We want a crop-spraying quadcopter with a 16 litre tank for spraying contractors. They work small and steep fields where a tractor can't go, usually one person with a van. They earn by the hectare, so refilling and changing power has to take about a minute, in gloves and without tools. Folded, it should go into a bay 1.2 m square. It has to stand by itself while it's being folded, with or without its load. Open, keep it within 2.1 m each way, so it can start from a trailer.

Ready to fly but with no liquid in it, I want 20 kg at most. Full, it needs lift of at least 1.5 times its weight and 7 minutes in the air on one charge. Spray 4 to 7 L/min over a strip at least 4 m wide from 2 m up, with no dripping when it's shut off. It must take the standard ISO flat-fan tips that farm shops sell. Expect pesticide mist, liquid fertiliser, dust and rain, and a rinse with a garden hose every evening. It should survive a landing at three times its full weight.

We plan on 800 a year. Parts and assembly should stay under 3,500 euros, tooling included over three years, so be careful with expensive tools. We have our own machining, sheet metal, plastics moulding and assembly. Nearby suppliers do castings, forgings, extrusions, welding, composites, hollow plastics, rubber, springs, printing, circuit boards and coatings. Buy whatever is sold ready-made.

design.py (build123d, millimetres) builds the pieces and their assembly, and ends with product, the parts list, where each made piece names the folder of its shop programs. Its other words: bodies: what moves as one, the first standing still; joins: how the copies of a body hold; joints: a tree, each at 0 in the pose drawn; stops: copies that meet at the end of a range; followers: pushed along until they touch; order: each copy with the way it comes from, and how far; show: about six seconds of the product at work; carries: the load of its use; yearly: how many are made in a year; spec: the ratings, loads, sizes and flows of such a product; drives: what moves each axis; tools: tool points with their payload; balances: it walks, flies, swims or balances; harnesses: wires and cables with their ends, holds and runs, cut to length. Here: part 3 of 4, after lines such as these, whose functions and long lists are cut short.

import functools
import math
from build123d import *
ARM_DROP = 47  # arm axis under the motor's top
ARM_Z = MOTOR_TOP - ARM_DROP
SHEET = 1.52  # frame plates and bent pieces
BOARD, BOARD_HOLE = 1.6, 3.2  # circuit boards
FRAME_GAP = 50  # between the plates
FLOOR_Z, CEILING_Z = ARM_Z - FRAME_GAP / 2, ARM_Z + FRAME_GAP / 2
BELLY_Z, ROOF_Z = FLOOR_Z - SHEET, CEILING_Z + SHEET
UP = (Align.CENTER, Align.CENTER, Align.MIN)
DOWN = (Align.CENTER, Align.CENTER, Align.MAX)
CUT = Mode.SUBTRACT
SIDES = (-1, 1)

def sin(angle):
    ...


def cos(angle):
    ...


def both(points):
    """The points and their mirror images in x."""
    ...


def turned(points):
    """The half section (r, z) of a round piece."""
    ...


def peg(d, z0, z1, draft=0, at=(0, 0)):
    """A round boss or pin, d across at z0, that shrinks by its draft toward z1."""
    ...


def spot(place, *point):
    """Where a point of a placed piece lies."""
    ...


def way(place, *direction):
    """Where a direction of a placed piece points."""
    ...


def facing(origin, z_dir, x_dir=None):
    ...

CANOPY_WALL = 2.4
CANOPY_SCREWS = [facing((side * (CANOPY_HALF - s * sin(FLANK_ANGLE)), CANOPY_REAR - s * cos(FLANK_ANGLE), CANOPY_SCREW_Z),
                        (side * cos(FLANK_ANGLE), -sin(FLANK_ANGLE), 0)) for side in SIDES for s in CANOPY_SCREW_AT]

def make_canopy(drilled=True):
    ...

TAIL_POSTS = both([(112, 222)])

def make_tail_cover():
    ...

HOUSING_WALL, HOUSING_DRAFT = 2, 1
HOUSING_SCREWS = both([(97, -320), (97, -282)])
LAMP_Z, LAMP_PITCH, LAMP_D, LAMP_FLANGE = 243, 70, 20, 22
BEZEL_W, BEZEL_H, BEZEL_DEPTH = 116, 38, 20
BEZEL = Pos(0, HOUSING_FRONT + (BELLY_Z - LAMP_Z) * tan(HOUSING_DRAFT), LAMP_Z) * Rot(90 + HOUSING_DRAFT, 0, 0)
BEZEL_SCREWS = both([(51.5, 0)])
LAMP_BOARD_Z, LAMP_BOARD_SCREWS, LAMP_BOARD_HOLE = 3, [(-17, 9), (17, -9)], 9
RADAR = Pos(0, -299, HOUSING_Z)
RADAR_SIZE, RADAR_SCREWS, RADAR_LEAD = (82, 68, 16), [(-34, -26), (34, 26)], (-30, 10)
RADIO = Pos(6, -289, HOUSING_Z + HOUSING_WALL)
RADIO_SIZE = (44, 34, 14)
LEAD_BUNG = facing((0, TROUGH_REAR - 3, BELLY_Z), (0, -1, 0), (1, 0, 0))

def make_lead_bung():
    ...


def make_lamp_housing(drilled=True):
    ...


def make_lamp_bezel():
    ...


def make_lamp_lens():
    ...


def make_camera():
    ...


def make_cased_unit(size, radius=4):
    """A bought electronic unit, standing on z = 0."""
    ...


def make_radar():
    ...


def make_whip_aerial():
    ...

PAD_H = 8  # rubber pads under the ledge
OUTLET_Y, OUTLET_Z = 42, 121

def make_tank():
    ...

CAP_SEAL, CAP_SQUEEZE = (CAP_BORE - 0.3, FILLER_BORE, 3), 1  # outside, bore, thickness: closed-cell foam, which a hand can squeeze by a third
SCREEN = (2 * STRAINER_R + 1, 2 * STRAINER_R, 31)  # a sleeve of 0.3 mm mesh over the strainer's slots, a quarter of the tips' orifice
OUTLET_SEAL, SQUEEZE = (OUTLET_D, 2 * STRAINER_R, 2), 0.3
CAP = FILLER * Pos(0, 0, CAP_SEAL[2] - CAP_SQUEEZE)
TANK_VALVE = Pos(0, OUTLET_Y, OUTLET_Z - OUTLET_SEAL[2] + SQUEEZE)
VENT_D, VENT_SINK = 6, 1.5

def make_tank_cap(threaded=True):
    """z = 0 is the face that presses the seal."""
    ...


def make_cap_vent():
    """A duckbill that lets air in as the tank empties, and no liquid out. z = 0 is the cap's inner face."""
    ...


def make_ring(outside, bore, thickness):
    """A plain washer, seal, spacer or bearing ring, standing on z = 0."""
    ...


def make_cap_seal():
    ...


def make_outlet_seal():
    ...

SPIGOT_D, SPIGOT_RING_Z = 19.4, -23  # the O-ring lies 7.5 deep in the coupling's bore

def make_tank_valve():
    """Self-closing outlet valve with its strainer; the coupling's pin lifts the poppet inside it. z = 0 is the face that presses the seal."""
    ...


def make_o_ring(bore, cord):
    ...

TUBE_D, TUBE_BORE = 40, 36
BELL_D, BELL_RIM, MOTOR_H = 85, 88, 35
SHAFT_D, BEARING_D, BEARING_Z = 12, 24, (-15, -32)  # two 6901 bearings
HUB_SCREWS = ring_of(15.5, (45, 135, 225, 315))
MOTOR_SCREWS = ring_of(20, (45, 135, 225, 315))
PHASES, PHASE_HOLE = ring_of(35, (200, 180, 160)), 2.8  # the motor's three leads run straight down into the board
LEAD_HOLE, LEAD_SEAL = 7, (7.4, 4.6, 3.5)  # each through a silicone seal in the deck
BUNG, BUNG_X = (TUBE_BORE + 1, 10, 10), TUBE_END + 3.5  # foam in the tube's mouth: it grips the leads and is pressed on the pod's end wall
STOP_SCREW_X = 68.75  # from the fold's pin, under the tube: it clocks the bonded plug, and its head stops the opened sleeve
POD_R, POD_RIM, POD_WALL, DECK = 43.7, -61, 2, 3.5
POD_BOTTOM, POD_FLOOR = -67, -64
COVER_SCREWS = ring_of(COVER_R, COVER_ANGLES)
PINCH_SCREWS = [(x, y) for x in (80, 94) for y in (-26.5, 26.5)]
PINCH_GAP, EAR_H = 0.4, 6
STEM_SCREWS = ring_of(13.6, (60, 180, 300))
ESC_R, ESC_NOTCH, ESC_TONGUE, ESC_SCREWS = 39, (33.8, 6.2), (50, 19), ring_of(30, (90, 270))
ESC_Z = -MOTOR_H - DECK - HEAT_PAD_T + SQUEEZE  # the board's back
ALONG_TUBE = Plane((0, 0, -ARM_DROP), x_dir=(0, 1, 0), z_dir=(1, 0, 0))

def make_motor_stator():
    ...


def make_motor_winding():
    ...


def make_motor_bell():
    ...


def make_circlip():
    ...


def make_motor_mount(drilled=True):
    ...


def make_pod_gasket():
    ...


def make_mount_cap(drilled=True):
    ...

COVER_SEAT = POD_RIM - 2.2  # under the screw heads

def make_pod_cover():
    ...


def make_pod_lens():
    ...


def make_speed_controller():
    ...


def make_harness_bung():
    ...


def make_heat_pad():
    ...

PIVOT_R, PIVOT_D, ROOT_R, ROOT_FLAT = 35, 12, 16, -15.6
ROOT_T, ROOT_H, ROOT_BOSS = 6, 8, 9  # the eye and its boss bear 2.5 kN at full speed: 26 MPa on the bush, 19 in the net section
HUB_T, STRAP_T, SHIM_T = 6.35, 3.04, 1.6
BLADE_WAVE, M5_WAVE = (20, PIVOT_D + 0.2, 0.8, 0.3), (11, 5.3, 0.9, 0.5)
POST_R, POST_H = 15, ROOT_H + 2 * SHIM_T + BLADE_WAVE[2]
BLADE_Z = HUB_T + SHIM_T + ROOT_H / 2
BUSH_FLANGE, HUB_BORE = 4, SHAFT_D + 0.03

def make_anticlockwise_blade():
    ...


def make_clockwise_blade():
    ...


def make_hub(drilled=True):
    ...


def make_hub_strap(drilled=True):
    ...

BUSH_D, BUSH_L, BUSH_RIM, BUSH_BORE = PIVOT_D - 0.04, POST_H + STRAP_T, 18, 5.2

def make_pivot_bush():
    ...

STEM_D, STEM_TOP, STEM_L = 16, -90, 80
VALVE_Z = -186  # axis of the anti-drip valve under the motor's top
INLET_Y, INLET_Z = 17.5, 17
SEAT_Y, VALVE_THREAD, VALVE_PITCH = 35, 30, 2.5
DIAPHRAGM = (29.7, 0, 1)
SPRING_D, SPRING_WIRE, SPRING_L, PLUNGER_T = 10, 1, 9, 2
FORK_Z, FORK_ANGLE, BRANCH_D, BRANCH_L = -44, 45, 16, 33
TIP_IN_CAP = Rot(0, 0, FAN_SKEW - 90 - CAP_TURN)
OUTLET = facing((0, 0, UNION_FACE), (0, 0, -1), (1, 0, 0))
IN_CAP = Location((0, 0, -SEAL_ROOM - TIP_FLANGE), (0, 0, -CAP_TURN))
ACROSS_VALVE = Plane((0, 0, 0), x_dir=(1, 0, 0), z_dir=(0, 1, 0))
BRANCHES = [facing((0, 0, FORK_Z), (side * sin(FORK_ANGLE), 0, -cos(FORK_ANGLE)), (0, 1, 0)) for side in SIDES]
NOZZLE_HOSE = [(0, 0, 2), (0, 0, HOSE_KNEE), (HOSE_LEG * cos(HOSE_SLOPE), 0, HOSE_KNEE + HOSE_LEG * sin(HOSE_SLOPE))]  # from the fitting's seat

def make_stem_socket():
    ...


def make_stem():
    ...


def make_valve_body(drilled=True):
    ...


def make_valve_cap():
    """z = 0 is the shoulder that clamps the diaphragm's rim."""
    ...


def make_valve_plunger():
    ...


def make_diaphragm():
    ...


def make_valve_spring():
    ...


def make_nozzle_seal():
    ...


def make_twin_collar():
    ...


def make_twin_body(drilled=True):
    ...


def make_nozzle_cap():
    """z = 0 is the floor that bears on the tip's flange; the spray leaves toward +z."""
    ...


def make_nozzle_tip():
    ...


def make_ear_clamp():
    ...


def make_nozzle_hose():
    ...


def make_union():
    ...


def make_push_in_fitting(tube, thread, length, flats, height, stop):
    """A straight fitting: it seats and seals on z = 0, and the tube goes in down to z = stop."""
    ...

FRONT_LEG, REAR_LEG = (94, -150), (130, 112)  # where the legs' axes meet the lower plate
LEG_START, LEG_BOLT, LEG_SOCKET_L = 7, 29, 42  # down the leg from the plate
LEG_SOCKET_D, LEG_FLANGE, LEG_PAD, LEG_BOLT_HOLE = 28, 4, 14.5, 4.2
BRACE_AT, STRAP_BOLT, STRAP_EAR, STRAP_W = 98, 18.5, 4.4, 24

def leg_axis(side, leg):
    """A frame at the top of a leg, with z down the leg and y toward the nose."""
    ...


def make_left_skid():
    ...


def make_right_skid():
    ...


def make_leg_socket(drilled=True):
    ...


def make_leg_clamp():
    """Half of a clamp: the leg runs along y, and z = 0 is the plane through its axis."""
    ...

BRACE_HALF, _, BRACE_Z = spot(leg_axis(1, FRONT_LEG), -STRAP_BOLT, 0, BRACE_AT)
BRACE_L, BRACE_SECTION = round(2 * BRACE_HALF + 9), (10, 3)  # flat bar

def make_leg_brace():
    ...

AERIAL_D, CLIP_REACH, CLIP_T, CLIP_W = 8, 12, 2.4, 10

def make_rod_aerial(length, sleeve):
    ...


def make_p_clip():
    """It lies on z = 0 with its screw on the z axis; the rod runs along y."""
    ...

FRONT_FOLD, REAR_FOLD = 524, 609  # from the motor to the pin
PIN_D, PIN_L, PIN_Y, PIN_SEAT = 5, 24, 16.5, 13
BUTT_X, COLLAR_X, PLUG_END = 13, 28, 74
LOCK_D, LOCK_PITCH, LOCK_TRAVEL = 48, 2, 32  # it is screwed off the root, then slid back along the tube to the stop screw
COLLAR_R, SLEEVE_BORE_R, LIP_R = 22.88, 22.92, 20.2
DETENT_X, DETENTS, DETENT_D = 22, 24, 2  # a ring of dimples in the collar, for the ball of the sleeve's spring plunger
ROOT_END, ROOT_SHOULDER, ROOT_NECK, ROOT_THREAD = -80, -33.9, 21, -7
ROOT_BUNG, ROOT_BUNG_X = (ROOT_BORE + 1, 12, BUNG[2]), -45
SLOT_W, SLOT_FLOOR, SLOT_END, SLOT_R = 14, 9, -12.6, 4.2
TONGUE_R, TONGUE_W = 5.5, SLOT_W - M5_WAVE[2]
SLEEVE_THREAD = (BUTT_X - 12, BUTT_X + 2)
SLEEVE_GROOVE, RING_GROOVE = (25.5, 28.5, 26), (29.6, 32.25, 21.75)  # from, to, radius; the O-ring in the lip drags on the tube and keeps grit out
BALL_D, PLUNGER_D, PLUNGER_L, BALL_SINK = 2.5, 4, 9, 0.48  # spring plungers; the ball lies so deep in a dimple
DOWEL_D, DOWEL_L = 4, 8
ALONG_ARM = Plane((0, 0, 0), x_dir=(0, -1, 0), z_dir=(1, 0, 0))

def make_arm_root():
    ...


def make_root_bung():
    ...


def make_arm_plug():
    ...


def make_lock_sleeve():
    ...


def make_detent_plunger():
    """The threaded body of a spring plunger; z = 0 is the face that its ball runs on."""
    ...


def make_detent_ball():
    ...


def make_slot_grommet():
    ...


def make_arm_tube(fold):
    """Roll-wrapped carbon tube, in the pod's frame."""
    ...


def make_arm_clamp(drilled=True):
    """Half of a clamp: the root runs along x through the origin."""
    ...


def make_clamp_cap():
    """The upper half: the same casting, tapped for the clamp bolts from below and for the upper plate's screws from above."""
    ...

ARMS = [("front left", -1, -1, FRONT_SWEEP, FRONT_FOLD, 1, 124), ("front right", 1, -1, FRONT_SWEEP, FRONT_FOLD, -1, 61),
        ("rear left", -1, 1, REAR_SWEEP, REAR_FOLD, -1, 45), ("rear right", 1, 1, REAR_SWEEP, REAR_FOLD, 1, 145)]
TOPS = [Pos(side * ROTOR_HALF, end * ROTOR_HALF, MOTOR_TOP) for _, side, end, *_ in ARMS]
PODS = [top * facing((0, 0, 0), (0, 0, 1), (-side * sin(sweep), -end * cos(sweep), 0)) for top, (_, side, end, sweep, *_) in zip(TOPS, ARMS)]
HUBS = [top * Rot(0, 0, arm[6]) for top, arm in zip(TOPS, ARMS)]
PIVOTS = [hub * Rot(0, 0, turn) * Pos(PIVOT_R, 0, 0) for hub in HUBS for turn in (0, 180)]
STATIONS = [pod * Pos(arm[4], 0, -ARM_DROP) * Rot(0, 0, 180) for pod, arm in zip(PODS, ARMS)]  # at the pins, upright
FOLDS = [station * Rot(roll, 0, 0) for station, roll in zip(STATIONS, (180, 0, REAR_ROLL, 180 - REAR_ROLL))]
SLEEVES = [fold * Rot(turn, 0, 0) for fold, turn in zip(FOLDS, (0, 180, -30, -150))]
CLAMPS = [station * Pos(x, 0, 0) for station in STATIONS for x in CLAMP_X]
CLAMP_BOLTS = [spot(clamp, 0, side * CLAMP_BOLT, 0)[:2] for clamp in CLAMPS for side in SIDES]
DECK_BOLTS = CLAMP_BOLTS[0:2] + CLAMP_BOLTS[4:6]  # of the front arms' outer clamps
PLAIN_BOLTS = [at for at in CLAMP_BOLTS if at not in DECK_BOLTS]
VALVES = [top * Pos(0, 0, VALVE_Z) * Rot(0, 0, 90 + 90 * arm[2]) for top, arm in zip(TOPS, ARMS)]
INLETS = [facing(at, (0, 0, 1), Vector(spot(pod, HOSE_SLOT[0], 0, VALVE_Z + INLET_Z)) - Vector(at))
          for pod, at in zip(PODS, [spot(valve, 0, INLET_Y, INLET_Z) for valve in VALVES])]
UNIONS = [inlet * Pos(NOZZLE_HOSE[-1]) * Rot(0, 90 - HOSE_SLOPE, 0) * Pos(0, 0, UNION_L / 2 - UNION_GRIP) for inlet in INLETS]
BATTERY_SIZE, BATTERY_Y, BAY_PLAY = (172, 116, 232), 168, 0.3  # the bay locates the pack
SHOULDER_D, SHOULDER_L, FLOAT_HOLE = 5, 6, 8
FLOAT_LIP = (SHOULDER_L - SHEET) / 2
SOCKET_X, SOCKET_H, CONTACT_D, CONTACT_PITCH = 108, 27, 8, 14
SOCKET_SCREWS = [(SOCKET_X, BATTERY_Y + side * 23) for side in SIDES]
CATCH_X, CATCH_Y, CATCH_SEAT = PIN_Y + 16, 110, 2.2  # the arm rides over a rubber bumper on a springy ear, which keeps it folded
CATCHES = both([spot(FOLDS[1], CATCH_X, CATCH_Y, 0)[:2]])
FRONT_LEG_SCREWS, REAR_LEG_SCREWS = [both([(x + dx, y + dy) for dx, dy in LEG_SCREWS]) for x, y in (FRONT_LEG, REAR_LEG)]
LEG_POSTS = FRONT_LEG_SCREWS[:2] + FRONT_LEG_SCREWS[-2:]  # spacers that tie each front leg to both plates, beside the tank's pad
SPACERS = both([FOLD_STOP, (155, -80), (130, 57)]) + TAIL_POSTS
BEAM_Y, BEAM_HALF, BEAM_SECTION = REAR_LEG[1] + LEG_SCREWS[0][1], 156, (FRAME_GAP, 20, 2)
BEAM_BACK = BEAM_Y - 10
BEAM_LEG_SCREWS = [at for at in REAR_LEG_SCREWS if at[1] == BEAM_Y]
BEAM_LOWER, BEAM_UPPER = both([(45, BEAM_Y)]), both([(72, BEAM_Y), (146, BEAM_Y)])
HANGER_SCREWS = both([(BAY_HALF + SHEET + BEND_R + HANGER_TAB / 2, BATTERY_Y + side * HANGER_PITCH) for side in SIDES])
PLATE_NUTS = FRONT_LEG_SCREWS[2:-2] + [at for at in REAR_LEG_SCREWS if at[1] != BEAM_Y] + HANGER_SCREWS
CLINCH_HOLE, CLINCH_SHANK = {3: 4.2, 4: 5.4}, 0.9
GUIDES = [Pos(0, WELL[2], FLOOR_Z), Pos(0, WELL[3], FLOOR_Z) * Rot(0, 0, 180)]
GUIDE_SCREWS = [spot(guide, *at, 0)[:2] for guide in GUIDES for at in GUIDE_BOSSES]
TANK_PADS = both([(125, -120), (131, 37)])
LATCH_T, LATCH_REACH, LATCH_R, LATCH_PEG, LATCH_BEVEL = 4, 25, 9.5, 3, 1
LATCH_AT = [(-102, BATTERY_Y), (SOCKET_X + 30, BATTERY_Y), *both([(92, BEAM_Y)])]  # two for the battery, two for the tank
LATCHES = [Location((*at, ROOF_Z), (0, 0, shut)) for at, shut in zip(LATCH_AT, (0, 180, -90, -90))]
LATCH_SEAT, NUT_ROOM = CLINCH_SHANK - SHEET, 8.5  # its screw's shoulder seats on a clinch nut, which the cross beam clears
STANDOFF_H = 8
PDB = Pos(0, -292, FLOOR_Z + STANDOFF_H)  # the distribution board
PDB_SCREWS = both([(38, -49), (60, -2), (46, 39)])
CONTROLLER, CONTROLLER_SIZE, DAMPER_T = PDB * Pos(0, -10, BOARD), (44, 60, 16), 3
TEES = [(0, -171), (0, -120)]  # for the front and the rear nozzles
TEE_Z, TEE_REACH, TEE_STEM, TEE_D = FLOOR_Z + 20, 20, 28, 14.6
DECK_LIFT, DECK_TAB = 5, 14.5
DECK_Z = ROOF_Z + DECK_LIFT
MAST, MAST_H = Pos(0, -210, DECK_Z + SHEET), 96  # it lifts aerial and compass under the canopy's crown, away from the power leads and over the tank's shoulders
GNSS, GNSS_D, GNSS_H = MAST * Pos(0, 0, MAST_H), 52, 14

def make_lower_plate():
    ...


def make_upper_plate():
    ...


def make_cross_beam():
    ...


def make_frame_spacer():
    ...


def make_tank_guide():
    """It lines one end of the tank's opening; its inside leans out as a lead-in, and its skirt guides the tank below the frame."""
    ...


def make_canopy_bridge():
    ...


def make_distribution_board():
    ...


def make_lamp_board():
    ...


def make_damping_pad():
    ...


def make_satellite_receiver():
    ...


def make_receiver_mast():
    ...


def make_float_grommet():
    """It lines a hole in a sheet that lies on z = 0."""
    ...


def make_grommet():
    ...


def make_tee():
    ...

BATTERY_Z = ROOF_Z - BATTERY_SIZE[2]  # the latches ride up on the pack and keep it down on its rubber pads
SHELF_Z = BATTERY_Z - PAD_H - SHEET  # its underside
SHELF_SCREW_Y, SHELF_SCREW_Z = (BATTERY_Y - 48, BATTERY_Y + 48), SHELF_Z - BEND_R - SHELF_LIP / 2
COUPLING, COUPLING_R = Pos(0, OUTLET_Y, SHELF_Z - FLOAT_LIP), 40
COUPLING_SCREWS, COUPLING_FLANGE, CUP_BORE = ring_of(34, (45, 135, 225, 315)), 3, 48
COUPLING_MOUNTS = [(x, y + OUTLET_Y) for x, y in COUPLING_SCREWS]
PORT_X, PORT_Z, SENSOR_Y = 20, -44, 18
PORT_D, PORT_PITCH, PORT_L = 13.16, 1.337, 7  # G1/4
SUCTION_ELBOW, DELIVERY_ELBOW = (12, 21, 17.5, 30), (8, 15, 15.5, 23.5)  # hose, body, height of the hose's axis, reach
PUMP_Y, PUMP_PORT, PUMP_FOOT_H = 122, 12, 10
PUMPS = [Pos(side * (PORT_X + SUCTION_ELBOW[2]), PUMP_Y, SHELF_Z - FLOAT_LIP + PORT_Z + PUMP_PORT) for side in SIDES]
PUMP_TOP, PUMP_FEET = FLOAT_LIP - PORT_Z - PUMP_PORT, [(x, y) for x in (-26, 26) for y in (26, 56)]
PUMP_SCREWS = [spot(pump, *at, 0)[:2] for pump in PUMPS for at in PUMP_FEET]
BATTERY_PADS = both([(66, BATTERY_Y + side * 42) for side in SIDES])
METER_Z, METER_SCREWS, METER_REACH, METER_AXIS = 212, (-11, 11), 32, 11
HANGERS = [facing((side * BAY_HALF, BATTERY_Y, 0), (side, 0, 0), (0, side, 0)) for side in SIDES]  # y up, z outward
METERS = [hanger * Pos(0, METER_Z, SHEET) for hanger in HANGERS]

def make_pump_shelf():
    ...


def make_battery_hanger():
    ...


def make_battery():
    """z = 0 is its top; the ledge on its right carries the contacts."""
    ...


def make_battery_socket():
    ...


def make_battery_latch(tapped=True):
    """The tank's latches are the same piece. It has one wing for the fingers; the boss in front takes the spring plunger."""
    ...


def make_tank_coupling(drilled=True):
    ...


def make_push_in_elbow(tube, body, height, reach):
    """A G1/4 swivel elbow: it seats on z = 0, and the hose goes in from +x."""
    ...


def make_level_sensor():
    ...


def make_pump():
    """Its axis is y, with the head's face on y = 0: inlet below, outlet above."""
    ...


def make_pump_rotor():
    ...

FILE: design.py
# ---------------------------------------------------------------- standard fasteners
def make_screw(head, d, length, key):
    """head: its half section from the shank's edge round to the top."""
    top = head[-1][1]
    with BuildPart() as screw:
        revolve(turned([(0, -length), (0.38 * d, -length), (d / 2, 0.12 * d - length), *head, (0, top)]), Axis.Z)
        with BuildSketch(Plane.XY.offset(top)):
            RegularPolygon(key / 2, 6, major_radius=False)
        extrude(amount=-0.36 * d, mode=CUT)
    return screw.part


def make_cap_screw(d, length):  # ISO 4762
    head, key = {3: (5.5, 2.5), 4: (7, 3)}[d]
    return make_screw([(d / 2, 0), (head / 2, 0), (head / 2, 0.9 * d), (0.45 * head, d)], d, length, key)


def make_button_screw(d, length):  # ISO 7380
    return make_screw([(d / 2, 0), (0.95 * d, 0), (0.95 * d, 0.1 * d), (0.75 * d, 0.38 * d), (0.42 * d, 0.55 * d)], d, length, {3: 2, 4: 2.5, 5: 3}[d])


def make_countersunk_screw(d, length):  # ISO 10642
    return make_screw([(d / 2, -0.62 * d), (1.12 * d, 0)], d, length, 2.5)


def make_shoulder_screw():  # 5 x 6, M4
    return make_screw([(2, 0), (SHOULDER_D / 2, 0), (SHOULDER_D / 2, SHOULDER_L), (4.5, SHOULDER_L), (4.5, 9.6), (4.1, 10)], 4, 8, 2.5)


def make_tapping_screw():  # 2.9 x 9.5
    with BuildPart() as screw:
        revolve(turned([(0, -9.5), (0.3, -9.5), (1.45, -7.2), (1.45, 0), (2.75, 0), (2.75, 1.4), (1.8, 2.4), (0, 2.4)]), Axis.Z)
        with Locations((0, 0, 2.4)):
            Box(2.8, 0.6, 2.4, mode=CUT)
            Box(0.6, 2.8, 2.4, mode=CUT)
    return screw.part


def make_hexagon(flats, d, height, collar=0):
    """A nut or a standoff; a lock nut has a collar for its nylon ring."""
    with BuildPart() as nut:
        with BuildSketch():
            RegularPolygon(flats / 2, 6, major_radius=False)
        extrude(amount=height)
        if collar:
            add(peg(0.94 * flats, height, height + collar, 15))
        add(peg(d, 0, height + collar), mode=CUT)
    return nut.part


def make_clinch_nut(d):
    body, height = {3: (6.3, 1.5), 4: (7.9, 2)}[d]
    with BuildPart() as nut:
        revolve(turned([(d / 2, -CLINCH_SHANK), (CLINCH_HOLE[d] / 2, -CLINCH_SHANK), (CLINCH_HOLE[d] / 2, 0), (body / 2, 0), (body / 2, height), (d / 2, height)]), Axis.Z)
    return nut.part


def make_wave_washer(outside, bore, height, sheet):
    """Three waves, drawn 0.1 into each face that they press on."""
    wave = (height - sheet) / 2 + 0.1
    rims = [Edge.make_spline([(d / 2 * cos(a), d / 2 * sin(a), wave * (1 + cos(3 * a)) - 0.1) for a in range(0, 360, 10)], periodic=True) for d in (bore, outside)]
    with BuildPart() as washer:
        extrude(Face.make_surface_from_curves(*rims), sheet, dir=(0, 0, 1))
    return washer.part


def make_foot(d, height):
    with BuildPart() as foot:
        Cone(0.42 * d, d / 2, height, align=DOWN)
    return foot.part


def make_fold_catch():
    """A 15 x 8 bumper, standing on z = 0; a steel washer is moulded in under the screw's head."""
    with BuildPart() as foot:
        revolve(turned([(1.65, 0), (7.5, 0), (6.25, 8, 0.9), (3.4, 8), (3.4, CATCH_SEAT), (1.65, CATCH_SEAT)]), Axis.Z)
    return foot.part


def make_dowel(d, length):  # ISO 2338
    with BuildPart() as dowel:
        Cylinder(d / 2, length, align=UP)
        chamfer(dowel.edges().filter_by(GeomType.CIRCLE), d / 10)
    return dowel.part


# ---------------------------------------------------------------- places
FLIP = Rot(180, 0, 0)


def above(points, z):
    """Places for screws that point down, or for what stands on a face at z."""
    return [Pos(x, y, z) for x, y in points]


def below(points, z):
    return [Pos(x, y, z) * FLIP for x, y in points]


def each(frames, places):
    return [frame * place for frame in frames for place in places]


LEGS = [leg_axis(side, leg) for side in SIDES for leg in (FRONT_LEG, REAR_LEG)]
LEG_BOLTS = [leg * Pos(0, 0, LEG_BOLT) * Rot(-90, 0, 0) for leg in LEGS]  # z toward the nose
STRAPS = [leg * Pos(0, 0, BRACE_AT) * Rot(-90, 0, 0) for leg in LEGS[::2]]
STRAP_BOLTS = each(STRAPS, [Pos(side * STRAP_BOLT, 0, 0) for side in SIDES])  # left outer, left inner, right inner, right outer
AERIAL_POST = 10
STRAP_HEADS = [STRAP_EAR, STRAP_EAR, STRAP_EAR + AERIAL_POST + CLIP_T, STRAP_EAR]
STRAP_NUTS = [STRAP_EAR, STRAP_EAR + BRACE_SECTION[1], STRAP_EAR + BRACE_SECTION[1], STRAP_EAR]
# The aerials hang along -y of their clips: the left one slants outward, the right one hangs plumb
CLIPS = [facing(spot(LEG_BOLTS[0], 0, 0, -LEG_PAD), (0, 1, 0), (-sin(42), 0, cos(42))), facing(spot(STRAP_BOLTS[2], 0, 0, STRAP_EAR + AERIAL_POST), (0, -1, 0), (1, 0, 0))]
AERIALS = [clip * Pos(CLIP_REACH, 6, (AERIAL_D + CLIP_T) / 2) * Rot(90, 0, 0) for clip in CLIPS]
PUMP_PORTS = [[pump * Pos(0, 0, side * PUMP_PORT) * ACROSS_VALVE.location * FLIP for pump in PUMPS] for side in SIDES]  # inlets, outlets
DELIVERY = [port * Rot(0, 0, 90 - 90 * side) for port, side in zip(PUMP_PORTS[1], SIDES)]
SUCTION = [COUPLING * facing((side * PORT_X, 0, PORT_Z), (side, 0, 0), (0, 1, 0)) for side in SIDES]
SUCTION_STOP = 3
SUCTION_L = PUMP_Y - SUCTION_STOP - OUTLET_Y - 7
SENSOR = COUPLING * facing((0, SENSOR_Y, PORT_Z), (0, 1, 0))
CAMERA = BEZEL * Pos(0, 0, BEZEL_DEPTH - HOUSING_WALL)
SEATS = [valve * ACROSS_VALVE.offset(SEAT_Y).location for valve in VALVES]
NOZZLES = each(VALVES, [branch * Pos(0, 0, BRANCH_L) for branch in BRANCHES])
DOWEL_CLAMPS = [CLAMPS[k] for k in (1, 3, 4, 6)]
PLUNGERS = each(SLEEVES, [Pos(DETENT_X, 0, COLLAR_R)]) + each(LATCHES, [Pos(LATCH_R, 0, 0)])


def make_flow_meter():
    """It lies on z = 0, and the liquid runs along y."""
    line = Pos(0, 0, METER_AXIS) * ACROSS_VALVE.location
    with BuildPart() as meter:
        revolve(turned([(0, 0), (17, 0), (17, 22, 2), (0, 22)]), Axis.Z)
        add(line * peg(15, -METER_REACH, METER_REACH))
        add([line * peg(5.5, -METER_REACH, METER_REACH), *[line * peg(8, side * 16, side * METER_REACH) for side in SIDES]], mode=CUT)
        add([peg(3, 0, 8, at=(x, 0)) for x in METER_SCREWS], mode=CUT)
    return meter.part


if __name__ == "__main__":
    def copies(piece, places):
        return [place * piece for place in places]

    m3_nut, m4_nut, tapping_screw = make_hexagon(5.5, 3, 2.4, 1.6), make_hexagon(7, 4, 3.2, 1.8), make_tapping_screw()
    m4_button, m4_clinch, m3_clinch = make_button_screw(4, 8), make_clinch_nut(4), make_clinch_nut(3)
    beam_wall = BEAM_SECTION[2]
    shelf_screws = each(HANGERS, [Pos(y - BATTERY_Y, SHELF_SCREW_Z, 0) for y in SHELF_SCREW_Y])
    assembly = Compound(children=[
        Pos(0, 0, BELLY_Z) * make_lower_plate(),  # Lower plate-1
        Pos(0, 0, CEILING_Z) * make_upper_plate(),  # Upper plate-1
        *copies(m4_clinch, above(PLATE_NUTS, FLOOR_Z)),  # Plate nut
        *copies(make_grommet(), above(TEES, BELLY_Z)),  # Grommet
        Pos(0, BEAM_BACK, ARM_Z) * make_cross_beam(),  # Cross beam-1
        *copies(m4_clinch, above(BEAM_LEG_SCREWS + BEAM_LOWER, FLOOR_Z + beam_wall) + below(BEAM_UPPER, CEILING_Z - beam_wall)),  # Beam nut
        *copies(make_frame_spacer(), above(SPACERS + LEG_POSTS, ARM_Z)),  # Frame spacer
        *copies(m4_button, below(SPACERS + BEAM_LOWER, BELLY_Z)),  # Lower plate screw
        *copies(m4_button, above(SPACERS[:-2] + LEG_POSTS + BEAM_UPPER, ROOF_Z)),  # Upper plate screw
        *copies(make_tank_guide(), GUIDES),  # Tank guide
        *copies(tapping_screw, below(GUIDE_SCREWS, BELLY_Z)),  # Guide screw
        *copies(make_foot(16, PAD_H), below(TANK_PADS, ROOF_Z)),  # Tank pad
        *copies(make_fold_catch(), above(CATCHES, FLOOR_Z)),  # Fold catch
        *copies(make_button_screw(3, 10), above(CATCHES, FLOOR_Z + CATCH_SEAT)),  # Catch screw
        *copies(m3_nut, below(CATCHES, BELLY_Z)),  # Catch nut
        *copies(make_arm_clamp(), each(CLAMPS, [FLIP])),  # Arm clamp
        *copies(make_clamp_cap(), CLAMPS),  # Clamp cap
        *copies(make_dowel(DOWEL_D, DOWEL_L), each(DOWEL_CLAMPS, [Pos(0, 0, -FRAME_GAP / 2)])),  # Root dowel
        *copies(make_cap_screw(4, 40), below(CLAMP_BOLTS, BELLY_Z)),  # Clamp bolt
        *copies(make_button_screw(4, 10), above(PLAIN_BOLTS, ROOF_Z)),  # Clamp screw
        *copies(make_cap_screw(4, 16), above(DECK_BOLTS, DECK_Z + SHEET)),  # Bridge bolt
        *copies(make_ring(8, 4.3, DECK_LIFT), above(DECK_BOLTS, ROOF_Z)),  # Bridge spacer
        Pos(0, 0, DECK_Z) * make_canopy_bridge(),  # Canopy bridge-1
        *copies(m3_clinch, each(CANOPY_SCREWS, [Pos(0, 0, -CANOPY_WALL - SHEET) * FLIP])),  # Bridge nut
        make_canopy(),  # Canopy-1
        *copies(make_button_screw(3, 8), CANOPY_SCREWS),  # Canopy screw
        make_tail_cover(),  # Tail cover-1
        *copies(make_button_screw(4, 12), above(TAIL_POSTS, ROOF_Z + CANOPY_WALL)),  # Tail screw

        *copies(make_leg_socket(), [leg * Rot(0, 0, 180 * (k < 2)) for k, leg in enumerate(LEGS)]),  # Leg socket
        *copies(make_cap_screw(4, 10), below(FRONT_LEG_SCREWS + REAR_LEG_SCREWS, BELLY_Z - LEG_FLANGE)),  # Leg socket screw
        make_left_skid(),  # Left skid-1
        make_right_skid(),  # Right skid-1
        LEG_BOLTS[0] * Pos(0, 0, LEG_PAD) * make_cap_screw(4, 40),  # Long leg bolt-1
        *copies(make_cap_screw(4, 35), each(LEG_BOLTS[1:], [Pos(0, 0, LEG_PAD)])),  # Leg bolt
        *copies(m4_nut, [bolt * Pos(0, 0, -LEG_PAD - CLIP_T * (k == 0)) * FLIP for k, bolt in enumerate(LEG_BOLTS)]),  # Leg nut
        *copies(make_leg_clamp(), STRAPS + each(STRAPS, [FLIP])),  # Leg clamp
        Pos(0, FRONT_LEG[1] + STRAP_EAR, BRACE_Z) * Rot(-90, 0, 0) * make_leg_brace(),  # Leg brace-1
        *copies(make_cap_screw(4, 16), [STRAP_BOLTS[k] * Pos(0, 0, STRAP_HEADS[k]) for k in (0, 3)]),  # Leg clamp bolt
        STRAP_BOLTS[1] * Pos(0, 0, STRAP_HEADS[1]) * make_cap_screw(4, 18),  # Brace bolt-1
        STRAP_BOLTS[2] * Pos(0, 0, STRAP_HEADS[2]) * make_cap_screw(4, 30),  # Aerial bolt-1
        *copies(m4_nut, [bolt * Pos(0, 0, -z) * FLIP for bolt, z in zip(STRAP_BOLTS, STRAP_NUTS)]),  # Brace nut
        STRAP_BOLTS[2] * Pos(0, 0, STRAP_EAR) * make_ring(8, 4.3, AERIAL_POST),  # Aerial spacer-1
        *copies(make_p_clip(), CLIPS),  # Aerial clip
        AERIALS[0] * make_rod_aerial(112, 96),  # Video aerial-1
        AERIALS[1] * make_rod_aerial(142, 86),  # Control aerial-1

        *copies(make_arm_root(), FOLDS),  # Arm root
        *copies(make_arm_plug(), FOLDS),  # Arm plug
        *copies(make_lock_sleeve(), SLEEVES),  # Lock sleeve
        *copies(make_o_ring(TUBE_D - 0.25, 2), each(FOLDS, [ALONG_ARM.offset(sum(RING_GROOVE[:2]) / 2).location])),  # Sleeve O-ring
        *copies(make_detent_plunger(), PLUNGERS),  # Detent plunger
        *copies(make_detent_ball(), PLUNGERS),  # Detent ball
        *copies(make_cap_screw(3, 4), each(STATIONS, below([(STOP_SCREW_X, 0)], -TUBE_D / 2))),  # Stop screw
        *copies(make_dowel(PIN_D, PIN_L), each(FOLDS, [Pos(0, PIN_Y, -PIN_L / 2)])),  # Fold pin
        *copies(make_wave_washer(*M5_WAVE), each(FOLDS, [Pos(0, PIN_Y, TONGUE_W - SLOT_W / 2)])),  # Fold wave washer
        *copies(make_arm_tube(FRONT_FOLD), PODS[:2]),  # Front arm tube
        *copies(make_arm_tube(REAR_FOLD), PODS[2:]),  # Rear arm tube
        *copies(make_slot_grommet(), PODS),  # Slot grommet

        *copies(make_harness_bung(), each(PODS, [ALONG_TUBE.offset(BUNG_X - BUNG[2] / 2).location])),  # Harness bung
        *copies(make_root_bung(), each(FOLDS[:2], [ALONG_ARM.offset(ROOT_BUNG_X - BUNG[2] / 2).location])),  # Root bung
        *copies(make_motor_mount(), PODS),  # Motor mount
        *copies(make_mount_cap(), PODS),  # Mount cap
        *copies(make_cap_screw(3, 12), each(PODS, above(PINCH_SCREWS, PINCH_GAP + EAR_H - ARM_DROP))),  # Pinch screw
        *copies(make_motor_stator(), PODS),  # Motor stator
        *copies(make_motor_winding(), PODS),  # Motor winding
        *copies(make_motor_bell(), HUBS),  # Motor bell
        *copies(make_ring(BEARING_D, 16.4, 6), each(PODS, [Pos(0, 0, z) for z in BEARING_Z])),  # Bearing outer ring
        *copies(make_ring(15.8, SHAFT_D, 6), each(PODS, [Pos(0, 0, z) for z in BEARING_Z])),  # Bearing inner ring
        *copies(make_circlip(), each(PODS, [Pos(0, 0, BEARING_Z[1] - 1)])),  # Motor circlip
        *copies(make_countersunk_screw(4, 10), each(PODS, below(MOTOR_SCREWS, -MOTOR_H - DECK))),  # Motor screw
        *copies(make_ring(*LEAD_SEAL), each(PODS, above(PHASES, -MOTOR_H - DECK))),  # Lead seal
        *copies(make_heat_pad(), each(PODS, [Pos(0, 0, ESC_Z)])),  # Heat pad
        *copies(make_speed_controller(), each(PODS, [Pos(0, 0, ESC_Z) * FLIP])),  # Speed controller
        *copies(make_button_screw(3, 6), each(PODS, below(ESC_SCREWS, ESC_Z - BOARD))),  # Controller screw
        *copies(make_pod_gasket(), each(PODS, [Pos(0, 0, POD_RIM)])),  # Pod gasket
        *copies(make_pod_cover(), PODS),  # Pod cover
        *copies(make_pod_lens(), PODS),  # Pod lens
        *copies(make_cap_screw(3, 10), each(PODS, below(COVER_SCREWS, COVER_SEAT))),  # Pod screw

        *copies(make_hub(), HUBS),  # Hub
        *copies(make_cap_screw(4, 12), each(HUBS, above(HUB_SCREWS, HUB_T))),  # Hub screw
        *copies(make_anticlockwise_blade(), [PIVOTS[k] * Pos(0, 0, BLADE_Z) for k in (0, 1, 6, 7)]),  # Anticlockwise blade
        *copies(make_clockwise_blade(), [PIVOTS[k] * Pos(0, 0, BLADE_Z) for k in (2, 3, 4, 5)]),  # Clockwise blade
        *copies(make_ring(22, PIVOT_D + 0.2, SHIM_T), each(PIVOTS, [Pos(0, 0, HUB_T), Pos(0, 0, BLADE_Z + ROOT_H / 2)])),  # Blade washer
        *copies(make_wave_washer(*BLADE_WAVE), each(PIVOTS, [Pos(0, 0, HUB_T + POST_H - BLADE_WAVE[2])])),  # Blade wave washer
        *copies(make_ring(6, 3.2, POST_H), each(HUBS, above(both([(POST_R, 0)]), HUB_T))),  # Hub post
        *copies(make_hub_strap(), each(HUBS, [Pos(0, 0, HUB_T + POST_H)])),  # Hub strap
        *copies(make_cap_screw(3, 20), each(HUBS, above(both([(POST_R, 0)]), HUB_T + BUSH_L))),  # Strap screw
        *copies(make_pivot_bush(), each(PIVOTS, [Pos(0, 0, HUB_T)])),  # Pivot bush
        *copies(make_button_screw(5, 25), each(PIVOTS, [Pos(0, 0, HUB_T + BUSH_L + BUSH_FLANGE)])),  # Pivot screw

        *copies(make_stem_socket(), PODS),  # Stem socket
        *copies(tapping_screw, each(PODS, above(STEM_SCREWS, POD_FLOOR))),  # Stem screw
        *copies(make_stem(), each(PODS, [Pos(0, 0, STEM_TOP - STEM_L)])),  # Stem
        *copies(make_valve_body(), VALVES),  # Valve body
        *copies(make_ear_clamp(), [top * Pos(0, 0, VALVE_Z + 20) * Rot(0, 0, 90 - 90 * arm[1]) for top, arm in zip(TOPS, ARMS)]),  # Ear clamp
        *copies(make_diaphragm(), SEATS),  # Diaphragm
        *copies(make_valve_plunger(), each(SEATS, [Pos(0, 0, DIAPHRAGM[2])])),  # Valve plunger
        *copies(make_valve_spring(), each(SEATS, [Pos(0, 0, DIAPHRAGM[2] + PLUNGER_T)])),  # Valve spring
        *copies(make_valve_cap(), each(SEATS, [Pos(0, 0, DIAPHRAGM[2] - SQUEEZE / 2)])),  # Valve cap
        *copies(make_twin_collar(), VALVES),  # Twin collar
        *copies(make_twin_body(), VALVES),  # Twin body
        *copies(make_nozzle_seal(), NOZZLES + each(VALVES, [OUTLET])),  # Nozzle seal
        *copies(make_nozzle_tip(), each(NOZZLES, [IN_CAP.inverse() * TIP_IN_CAP])),  # Nozzle tip
        *copies(make_nozzle_cap(), each(NOZZLES, [IN_CAP.inverse()])),  # Nozzle cap
        *copies(make_push_in_fitting(6, 6, 5, 12, 19, NOZZLE_HOSE[0][2]), each(VALVES, [Pos(0, INLET_Y, INLET_Z)])),  # Nozzle fitting
        *copies(make_nozzle_hose(), INLETS),  # Nozzle hose
        *copies(make_union(), UNIONS),  # Union

        *copies(make_hexagon(5.5, 3, STANDOFF_H), each([PDB], above(PDB_SCREWS, -STANDOFF_H))),  # Board standoff
        PDB * make_distribution_board(),  # Distribution board-1
        *copies(make_button_screw(3, 5), each([PDB], below(PDB_SCREWS, -STANDOFF_H - SHEET) + above(PDB_SCREWS, BOARD))),  # Board screw
        CONTROLLER * make_damping_pad(),  # Damping pad-1
        CONTROLLER * Pos(0, 0, DAMPER_T) * make_cased_unit(CONTROLLER_SIZE),  # Flight controller-1
        MAST * make_receiver_mast(),  # Receiver mast-1
        MAST * Pos(0, 0, -SHEET) * FLIP * m4_button,  # Mast screw-1
        GNSS * make_satellite_receiver(),  # Satellite receiver-1
        *copies(make_tee(), above(TEES, TEE_Z)),  # Tee

        make_lamp_housing(),  # Lamp housing-1
        LEAD_BUNG * make_lead_bung(),  # Lead bung-1
        *copies(tapping_screw, above(HOUSING_SCREWS, FLOOR_Z)),  # Housing screw
        BEZEL * make_lamp_bezel(),  # Lamp bezel-1
        *copies(make_cap_screw(3, 10), each([BEZEL], above(BEZEL_SCREWS, HOUSING_WALL))),  # Bezel screw
        *copies(m3_nut, each([BEZEL], below(BEZEL_SCREWS, -HOUSING_WALL))),  # Bezel nut
        *copies(make_lamp_lens(), each([CAMERA], above(both([(LAMP_PITCH / 2, 0)]), 0))),  # Lamp lens
        CAMERA * make_camera(),  # Camera-1
        BEZEL * Pos(0, 0, LAMP_BOARD_Z) * make_lamp_board(),  # Lamp board-1
        *copies(tapping_screw, each([BEZEL], below(LAMP_BOARD_SCREWS, LAMP_BOARD_Z))),  # Lamp board screw
        RADAR * make_radar(),  # Terrain radar-1
        *copies(make_button_screw(3, 8), each([RADAR], above(RADAR_SCREWS, HOUSING_WALL))),  # Radar screw
        RADIO * make_cased_unit(RADIO_SIZE),  # Radio-1
        make_whip_aerial(),  # Whip aerial-1

        Pos(0, 0, SHELF_Z) * make_pump_shelf(),  # Pump shelf-1
        *copies(make_battery_hanger(), HANGERS),  # Battery hanger
        *copies(m3_clinch, each(shelf_screws, [Pos(0, 0, -SHEET) * FLIP])),  # Shelf nut
        *copies(make_button_screw(3, 6), each(shelf_screws, [Pos(0, 0, SHEET)])),  # Shelf screw
        *copies(m4_button, below(HANGER_SCREWS, BELLY_Z - SHEET)),  # Hanger screw
        *copies(make_foot(16, PAD_H), below(BATTERY_PADS, SHELF_Z + SHEET)),  # Battery pad
        Pos(0, BATTERY_Y, BATTERY_Z + BATTERY_SIZE[2]) * make_battery(),  # Battery-1
        Pos(SOCKET_X, BATTERY_Y, FLOOR_Z + FLOAT_LIP) * make_battery_socket(),  # Battery socket-1
        *copies(make_float_grommet(), above(SOCKET_SCREWS, BELLY_Z) + above(COUPLING_MOUNTS, SHELF_Z)),  # Float grommet
        *copies(make_shoulder_screw(), below(SOCKET_SCREWS, FLOOR_Z + FLOAT_LIP)),  # Socket screw
        *copies(make_battery_latch(), LATCHES[:2]),  # Battery latch
        *copies(make_battery_latch(), LATCHES[2:]),  # Tank latch
        *copies(make_shoulder_screw(), each(LATCHES, [Pos(0, 0, LATCH_SEAT)])),  # Latch screw
        *copies(m4_clinch, below(LATCH_AT, CEILING_Z)),  # Latch nut
        COUPLING * make_tank_coupling(),  # Tank coupling-1
        *copies(make_shoulder_screw(), each([COUPLING], above(COUPLING_SCREWS, 0))),  # Coupling screw
        *copies(m4_nut, each([COUPLING], below(COUPLING_SCREWS, -COUPLING_FLANGE))),  # Coupling nut
        SENSOR * make_level_sensor(),  # Level sensor-1
        *copies(make_push_in_elbow(*SUCTION_ELBOW), SUCTION),  # Suction elbow
        *copies(make_ring(12, 8, SUCTION_L), each(PUMP_PORTS[0], [Pos(0, 0, SUCTION_STOP)])),  # Suction hose
        *copies(make_push_in_fitting(12, PORT_D, PORT_L, 20, 26, SUCTION_STOP), PUMP_PORTS[0]),  # Suction fitting
        *copies(make_push_in_elbow(*DELIVERY_ELBOW), DELIVERY),  # Delivery elbow
        *copies(make_pump(), PUMPS),  # Pump
        *copies(make_pump_rotor(), PUMPS),  # Pump rotor
        *copies(make_button_screw(4, 10), above(PUMP_SCREWS, SHELF_Z + SHEET)),  # Pump screw
        *copies(make_flow_meter(), METERS),  # Flow meter
        *copies(make_button_screw(3, 8), each(METERS, below([(x, 0) for x in METER_SCREWS], -SHEET))),  # Meter screw

        make_tank(),  # Tank-1
        CAP * make_tank_cap(),  # Tank cap-1
        CAP * Pos(0, 0, -CAP_SEAL[2]) * make_cap_seal(),  # Cap seal-1
        CAP * Pos(0, 0, -VENT_SINK) * make_cap_vent(),  # Cap vent-1
        TANK_VALVE * make_tank_valve(),  # Tank valve-1
        TANK_VALVE * make_outlet_seal(),  # Outlet seal-1
        TANK_VALVE * Pos(0, 0, SPIGOT_RING_Z) * make_o_ring(16, 2),  # Valve O-ring-1
        TANK_VALVE * Pos(0, 0, 2.5) * make_ring(*SCREEN),  # Suction screen-1
    ])


# ---------------------------------------------------------------- pieces
ORANGE, BLACK, NATURAL = "#e8650f plastic", "#1c1c1c plastic", "#d9d9d6 plastic"
ANODISED, COATED = "#1a1a1a anodised", "#1a1a1a paint"
MOTOR = "sealed brushless outrunner motor 8120, 120 KV, 44.4 V, 40 A, 65 A peak, shaft 12"  # 83 N of thrust at 3,550 rpm, 150 N at 4,750
DETENT = "spring plunger M4 x 9 with ball 2.5, stroke 0.8, 12 to 18 N, thread locked"
PUMP = "brushless motor 44.4 V 80 W with controller and diaphragm pump head, 4 L/min, 5.5 bar"  # four tips pass 4 L/min at 4.8 bar


def made(name, material, finish, **more):
    return {name: {"folder": name.lower().replace(" ", "_"), "material": material, "finish": finish, **more}}


def unit(name, bought, material, finish, grams, **more):
    return {name: {"bought": bought, "material": material, "finish": finish, "grams": grams, **more}}


def stainless(bought, *names, finish="stainless steel", grade=304):
    return {name: {"bought": bought, "material": f"stainless steel {grade}", "finish": finish} for name in names}


def thread(male, d, pitch, start, end):
    return {"male": male, "d": d, "pitch": pitch, "from": start, "to": end}


def tapped(d, points, z0, z1):
    return [thread(False, d, {3: 0.5, 4: 0.7}[d], (*at, z0), (*at, z1)) for at in points]


SHOULDER_SCREW = {"bought": "shoulder screw 5 x 6, M4", "material": "stainless steel 304", "finish": "stainless steel", "grams": 3.6,
                  "threads": [thread(True, 4, 0.7, (0, 0, 0), (0, 0, -8))]}
PORT_THREAD = [thread(True, PORT_D, PORT_PITCH, (0, 0, 0), (0, 0, -PORT_L))]
PIECES = {
    **made("Lower plate", "aluminium 7075-T6", ANODISED), **made("Upper plate", "aluminium 7075-T6", ANODISED),
    **made("Cross beam", "aluminium 6061-T6", ANODISED), **made("Frame spacer", "aluminium 6061-T6", ANODISED),
    **made("Tank guide", "acetal (POM)", BLACK), **made("Arm clamp", "aluminium A380", COATED), **made("Clamp cap", "aluminium A380", COATED),
    **made("Canopy bridge", "aluminium 5052-H32", ANODISED),
    **made("Canopy", "ASA", ORANGE), **made("Tail cover", "ASA", ORANGE),
    **made("Leg socket", "PA6-GF30", BLACK), **made("Leg clamp", "PA6-GF30", BLACK), **made("Leg brace", "aluminium 6061-T6", ANODISED),
    **made("Left skid", "aluminium 6061-T6", ANODISED), **made("Right skid", "aluminium 6061-T6", ANODISED),
    **made("Arm root", "aluminium 6061-T6", ANODISED, threads=[thread(True, LOCK_D, LOCK_PITCH, (BUTT_X, 0, 0), (ROOT_THREAD, 0, 0))]),
    **made("Arm plug", "aluminium 7075-T6", ANODISED),
    **made("Lock sleeve", "aluminium 6061-T6", ANODISED, threads=[thread(False, LOCK_D, LOCK_PITCH, *[(x, 0, 0) for x in SLEEVE_THREAD])]),
    **made("Motor mount", "aluminium A380", COATED), **made("Mount cap", "aluminium A380", COATED),
    **made("Heat pad", "silicone", "grey rubber"), **made("Speed controller", "FR4", "green plastic"),
    **made("Harness bung", "foam", "black rubber"), **made("Root bung", "foam", "black rubber"), **made("Lead bung", "foam", "black rubber"),
    **made("Pod gasket", "rubber EPDM", "black rubber"),
    **made("Pod cover", "PA6-GF30", BLACK), **made("Pod lens", "PC", "#c8c8c4 plastic"),
    **made("Hub", "aluminium 7075-T6", ANODISED), **made("Hub strap", "aluminium 7075-T6", ANODISED), **made("Pivot bush", "aluminium 7075-T6", ANODISED),
    **made("Anticlockwise blade", "PA6-GF30", "#2a2a2a plastic"), **made("Clockwise blade", "PA6-GF30", "#2a2a2a plastic"),
    **made("Stem socket", "PA6-GF30", BLACK), **made("Stem", "aluminium 6061-T6", ANODISED),
    **made("Valve body", "acetal (POM)", BLACK), **made("Valve cap", "acetal (POM)", BLACK), **made("Valve plunger", "acetal (POM)", BLACK),
    **made("Diaphragm", "rubber FKM", "black rubber"), **made("Valve spring", "stainless steel 304", "stainless steel"),
    **made("Twin collar", "acetal (POM)", BLACK), **made("Twin body", "acetal (POM)", BLACK), **made("Nozzle cap", "acetal (POM)", "#e0401a plastic"),
    **made("Nozzle seal", "rubber FKM", "black rubber"),
    **made("Distribution board", "FR4", BLACK), **made("Damping pad", "foam", "grey rubber"), **made("Lamp board", "FR4", "white plastic"),
    **made("Lamp housing", "ASA", BLACK), **made("Lamp bezel", "ASA", BLACK),
    **made("Pump shelf", "aluminium 5052-H32", ANODISED), **made("Battery hanger", "aluminium 5052-H32", ANODISED), **made("Battery latch", "PA6-GF30", BLACK),
    **made("Tank latch", "PA6-GF30", BLACK, folder="battery_latch"),
    **made("Tank coupling", "acetal (POM)", BLACK), **made("Outlet seal", "rubber FKM", "black rubber"),
    **made("Tank", "HDPE", NATURAL), **made("Tank cap", "PP", NATURAL), **made("Cap seal", "foam", "black rubber"),

    **unit("Front arm tube", "carbon fibre tube 40 x 36, cut to 436, notched, slotted and drilled", "carbon fibre", "#1e1e1e plastic", 161),
    **unit("Rear arm tube", "carbon fibre tube 40 x 36, cut to 521, notched, slotted and drilled", "carbon fibre", "#1e1e1e plastic", 192),
    **unit("Motor stator", MOTOR, "steel", "dark grey paint", 235, threads=tapped(4, MOTOR_SCREWS, -MOTOR_H, -26)),
    **unit("Motor winding", MOTOR, "copper", "copper", 110),
    **unit("Motor bell", MOTOR, "steel", COATED, 215, threads=tapped(4, HUB_SCREWS, 0, -8)),
    "Bearing outer ring": {"bought": "BEARING 6901"}, "Bearing inner ring": {"bought": "BEARING 6901"},
    **unit("Motor circlip", "external circlip DIN 471 12 x 1", "spring steel", "blackened steel", 0.5, flexible=True),
    **unit("Pump", PUMP, "PP", BLACK, 290, threads=[*tapped(4, PUMP_FEET, PUMP_TOP, PUMP_TOP - PUMP_FOOT_H),
                                                    *[thread(False, PORT_D, PORT_PITCH, (0, 0, side * PUMP_PORT), (0, 10, side * PUMP_PORT)) for side in SIDES]]),
    **unit("Pump rotor", PUMP, "steel", COATED, 50),
    **unit("Flow meter", "turbine flow meter 5 V, 0.3 to 6 L/min, push-in 8 mm", "pom", BLACK, 35, threads=tapped(3, [(x, 0) for x in METER_SCREWS], 0, 8)),
    **unit("Level sensor", "optical liquid level sensor 5 V, M10 x 1", "PPSU", BLACK, 8, threads=[thread(True, 10, 1, (0, 0, 0), (0, 0, -8))]),
    **unit("Tank valve", "self-closing tank valve with strainer, S37 x 4", "PP", NATURAL, 24),
    **unit("Cap vent", "snap-in duckbill valve for a 6 mm hole", "silicone", NATURAL, 0.3),
    **unit("Suction screen", "strainer screen 22 x 31, 50 mesh", "stainless steel 304", "stainless steel", 2),
    "Valve O-ring": {"bought": "ORING 16x2", "material": "rubber FKM"}, "Sleeve O-ring": {"bought": "ORING 40x2", "material": "rubber EPDM"},  # 50 Shore A on the sleeves
    **unit("Detent plunger", DETENT, "stainless steel 304", "stainless steel", 0.5, threads=[thread(True, PLUNGER_D, 0.7, (0, 0, PLUNGER_L), (0, 0, 0.15))]),
    **unit("Detent ball", DETENT, "stainless steel 420", "stainless steel", 0.06),
    **unit("Lead seal", "single-wire seal for a 7 mm cavity, wire 4.5 to 5", "silicone", "black rubber", 0.15),
    **unit("Float grommet", "anti-vibration grommet, bore 5, for an 8 mm hole in 1.5 mm sheet", "rubber", "black rubber", 0.5),
    **unit("Receiver mast", "GNSS mast, 96 mm, with 40 mm platform and M4 foot", "PA6-GF30", BLACK, 16, threads=tapped(4, [(0, 0)], 0, 10)),
    **unit("Suction elbow", "push-in elbow G1/4, 12 mm tube, swivelling, 10 bar", "pbt", BLACK, 27, threads=PORT_THREAD),
    **unit("Delivery elbow", "push-in elbow G1/4, 8 mm tube, swivelling, 10 bar", "pbt", BLACK, 21, threads=PORT_THREAD),
    **unit("Suction fitting", "push-in fitting G1/4, 12 mm tube, straight, 10 bar", "brass", "nickel", 40, threads=PORT_THREAD),
    **unit("Nozzle fitting", "push-in fitting M6, 6 mm tube, straight, 10 bar", "pbt", BLACK, 5, threads=[thread(True, 6, 1, (0, 0, 0), (0, 0, -5))]),
    **unit("Tee", "push-in reducing tee, 8 mm to two 6 mm tubes, 10 bar", "pbt", BLACK, 11),
    **unit("Union", "push-in straight union, 6 mm tube, 10 bar", "pbt", BLACK, 4),
    **unit("Suction hose", "polyurethane hose 12 x 8", "TPU", NATURAL, 5, tube=12), **unit("Nozzle hose", "polyurethane hose 6 x 4", "TPU", NATURAL, 2, tube=6),
    **unit("Nozzle tip", "flat fan spray tip 110-02, ISO 10625", "pom", "#e0a010 plastic", 1.5),
    **unit("Battery", "plug-in lithium battery pack in a keyed hard case, 12S 44.4 V 22 Ah 15C, with protection, thermistor, 250 A fuse and switch", "ABS", "#2c2e30 plastic", 6000),
    **unit("Battery socket", "spark-proof blind-mate battery socket with potted leads, 2 poles, 60 V 180 A, 300 A peak", "PA6-GF30", BLACK, 65,
           threads=tapped(4, [(0, y - BATTERY_Y) for _, y in SOCKET_SCREWS], 0, 10)),
    **unit("Flight controller", "agricultural flight controller 5 V 3 W with gyroscopes, accelerometers and barometer", "aluminium", "dark grey paint", 85),
    **unit("Satellite receiver", "GNSS receiver with compass 5 V 0.5 W", "ABS", BLACK, 42),
    **unit("Radio", "control and video radio 2.4 GHz, 12 V 4 W", "aluminium", "dark grey paint", 45),
    **unit("Camera", "pilot-view camera module 19 x 19, 12 V 1 W", "ABS", BLACK, 9),
    **unit("Terrain radar", "terrain radar 24 GHz, 12 V 1.5 W", "ABS", BLACK, 85, threads=tapped(3, RADAR_SCREWS, 0, -8)),
    **unit("Lamp lens", "LED collimator lens 20 mm, 25 degrees", "acrylic", "#cfc8b0 plastic", 3),
    **unit("Video aerial", "rod aerial 2.4 GHz, 112 mm", "TPE", BLACK, 8), **unit("Control aerial", "rod aerial 2.4 GHz, 142 mm", "TPE", BLACK, 10),
    **unit("Whip aerial", "whip aerial 2.4 GHz with snap-in rubber foot", "TPE", BLACK, 2),
    **unit("Aerial clip", "nylon P-clip 8 mm, 10 wide, M4, black", "PA6", BLACK, 0.75, flexible=True),
    **unit("Ear clamp", "single-ear clamp 21 mm", "stainless steel 304", "blackened steel", 4),
    **unit("Grommet", "push-in rubber grommet 18 x 14 x 1.5", "rubber", "black rubber", 1.4),
    **unit("Slot grommet", "oval rubber grommet for a 38 x 11 slot, 2 mm panel", "rubber", "black rubber", 0.5),
    **unit("Fold catch", "rubber bumper 15 x 8 with moulded-in washer, for an M3 screw", "rubber", "black rubber", 1.6),
    "Tank pad": {"bought": "FOOT 16x8"}, "Battery pad": {"bought": "FOOT 16x8"},
    **unit("Blade washer", "PTFE washer 12.2 x 22 x 1.6", "PTFE", BLACK, 0.9),
    **unit("Hub post", "aluminium spacer, plain, M3 x 12", "aluminium", ANODISED, 0.6), **unit("Bridge spacer", "aluminium spacer, plain, M4 x 5", "aluminium", "aluminium", 0.5),
    **unit("Aerial spacer", "aluminium spacer, plain, M4 x 10", "aluminium", ANODISED, 1),
    **unit("Board standoff", "hexagon standoff M3 x 8, female", "brass", "nickel", 1.3, threads=tapped(3, [(0, 0)], 0, STANDOFF_H)),
    **unit("Latch screw", **SHOULDER_SCREW), **unit("Socket screw", **SHOULDER_SCREW), **unit("Coupling screw", **SHOULDER_SCREW),
    **unit("Fold wave washer", "wave spring washer DIN137 B 5.3 x 11 x 0.5, for M5", "spring steel", "zinc steel", 0.3, flexible=True),
    # It drags with about 130 N mm, twice what a blade's weight asks when the rotor stands on edge
    **unit("Blade wave washer", "wave spring washer 12 x 20 x 0.3, for 12 mm shaft, 100 N", "spring steel", "zinc steel", 0.5, flexible=True),
    **stainless("ISO2338 5x24", "Fold pin"), **stainless("ISO2338 4x8", "Root dowel"), **stainless("CLINCH M3", "Bridge nut", "Shelf nut"),
    **stainless("CLINCH M4", "Plate nut", "Beam nut", "Latch nut", grade=420),  # hardened, to cut into 7075
    # Screws that end in a nut have its nylon ring; all that go into tapped metal or a clinch nut get medium threadlocker
    **stainless("ISO10511 M4", "Leg nut", "Brace nut", "Coupling nut"), **stainless("ISO10511 M3", "Bezel nut", "Catch nut"),
    **stainless("ISO4762 M4x40", "Clamp bolt", "Long leg bolt"), **stainless("ISO4762 M4x16", "Bridge bolt"), **stainless("ISO4762 M3x4", "Stop screw", finish="blackened steel"),
    **stainless("ISO4762 M4x35", "Leg bolt"), **stainless("ISO4762 M4x16", "Leg clamp bolt", finish="blackened steel"),
    **stainless("ISO4762 M4x30", "Aerial bolt", finish="blackened steel"), **stainless("ISO4762 M4x18", "Brace bolt", finish="blackened steel"),
    **stainless("ISO4762 M4x12", "Hub screw"), **stainless("ISO4762 M4x10", "Leg socket screw"), **stainless("ISO10642 M4x10", "Motor screw"),
    **stainless("ISO4762 M3x20", "Strap screw"), **stainless("ISO4762 M3x12", "Pinch screw"), **stainless("ISO4762 M3x10", "Pod screw"),
    **stainless("ISO4762 M3x10", "Bezel screw", finish="blackened steel"), **stainless("ISO7380 M5x25", "Pivot screw", finish="blackened steel"),
    **stainless("ISO7380 M4x8", "Lower plate screw", "Upper plate screw", "Hanger screw", "Mast screw"),
    **stainless("ISO7380 M4x10", "Pump screw", "Clamp screw"), **stainless("ISO7380 M4x12", "Tail screw"), **stainless("ISO7380 M3x10", "Catch screw"),
    **stainless("ISO7380 M3x8", "Canopy screw", "Radar screw", "Meter screw"), **stainless("ISO7380 M3x6", "Controller screw", "Shelf screw"),
    **stainless("ISO7380 M3x5", "Board screw"), **stainless("TAPPING 2.9x9.5", "Guide screw", "Stem screw", "Housing screw", "Lamp board screw"),
}


# ---------------------------------------------------------------- bodies, joints, joins and the order of assembly
def names(piece, count, first=1):
    return [f"{piece}-{k}" for k in range(first, first + count)]


def put(what, direction, travel=40, **more):
    return {"put": [what] if isinstance(what, str) else what, "from": direction, "travel": travel, **more}


def twist(what, place):
    """A bayonet: pushed on along the place's z axis and given a quarter turn."""
    return put(what, way(place, 0, 0, 1), turn={"at": spot(place, 0, 0, 0), "axis": way(place, 0, 0, 1), "angle": 90})


def screw_on(what, place, pitch, travel):
    return put(what, way(place, 0, 0, 1), travel, lead=pitch, at=spot(place, 0, 0, 0))


TOP, UNDER, NOSEWARD, TAILWARD = (0, 0, 1), (0, 0, -1), (0, -1, 0), (0, 1, 0)
LOCK_TURNS = 360 * LOCK_TRAVEL / LOCK_PITCH
CAP_TURNS = 900  # a moulded cap is off its thread by then
BLADES = names("Anticlockwise blade", 2) + names("Clockwise blade", 4) + names("Anticlockwise blade", 2, 3)
TUBES = names("Front arm tube", 2) + names("Rear arm tube", 2)
bodies, joints, joins, stops, drives, followers = {"frame": []}, [], [], [], [], []
arm_steps, nozzle_steps, propeller_steps = [], [], []


def detent(n, carrier, track):
    """The ball of a spring plunger on the body `carrier`, which runs on the copy `track`."""
    name, ball, place = f"{carrier} ball", f"Detent ball-{n}", PLUNGERS[n - 1]
    bodies[name] = [ball]
    joints.append({"name": name, "type": "slide", "on": carrier, "moves": name, "at": spot(place, 0, 0, 1), "axis": way(place, 0, 0, 1), "range": [-0.15, 0.65]})
    followers.append({"joint": name, "between": [ball, track], "toward": -1})
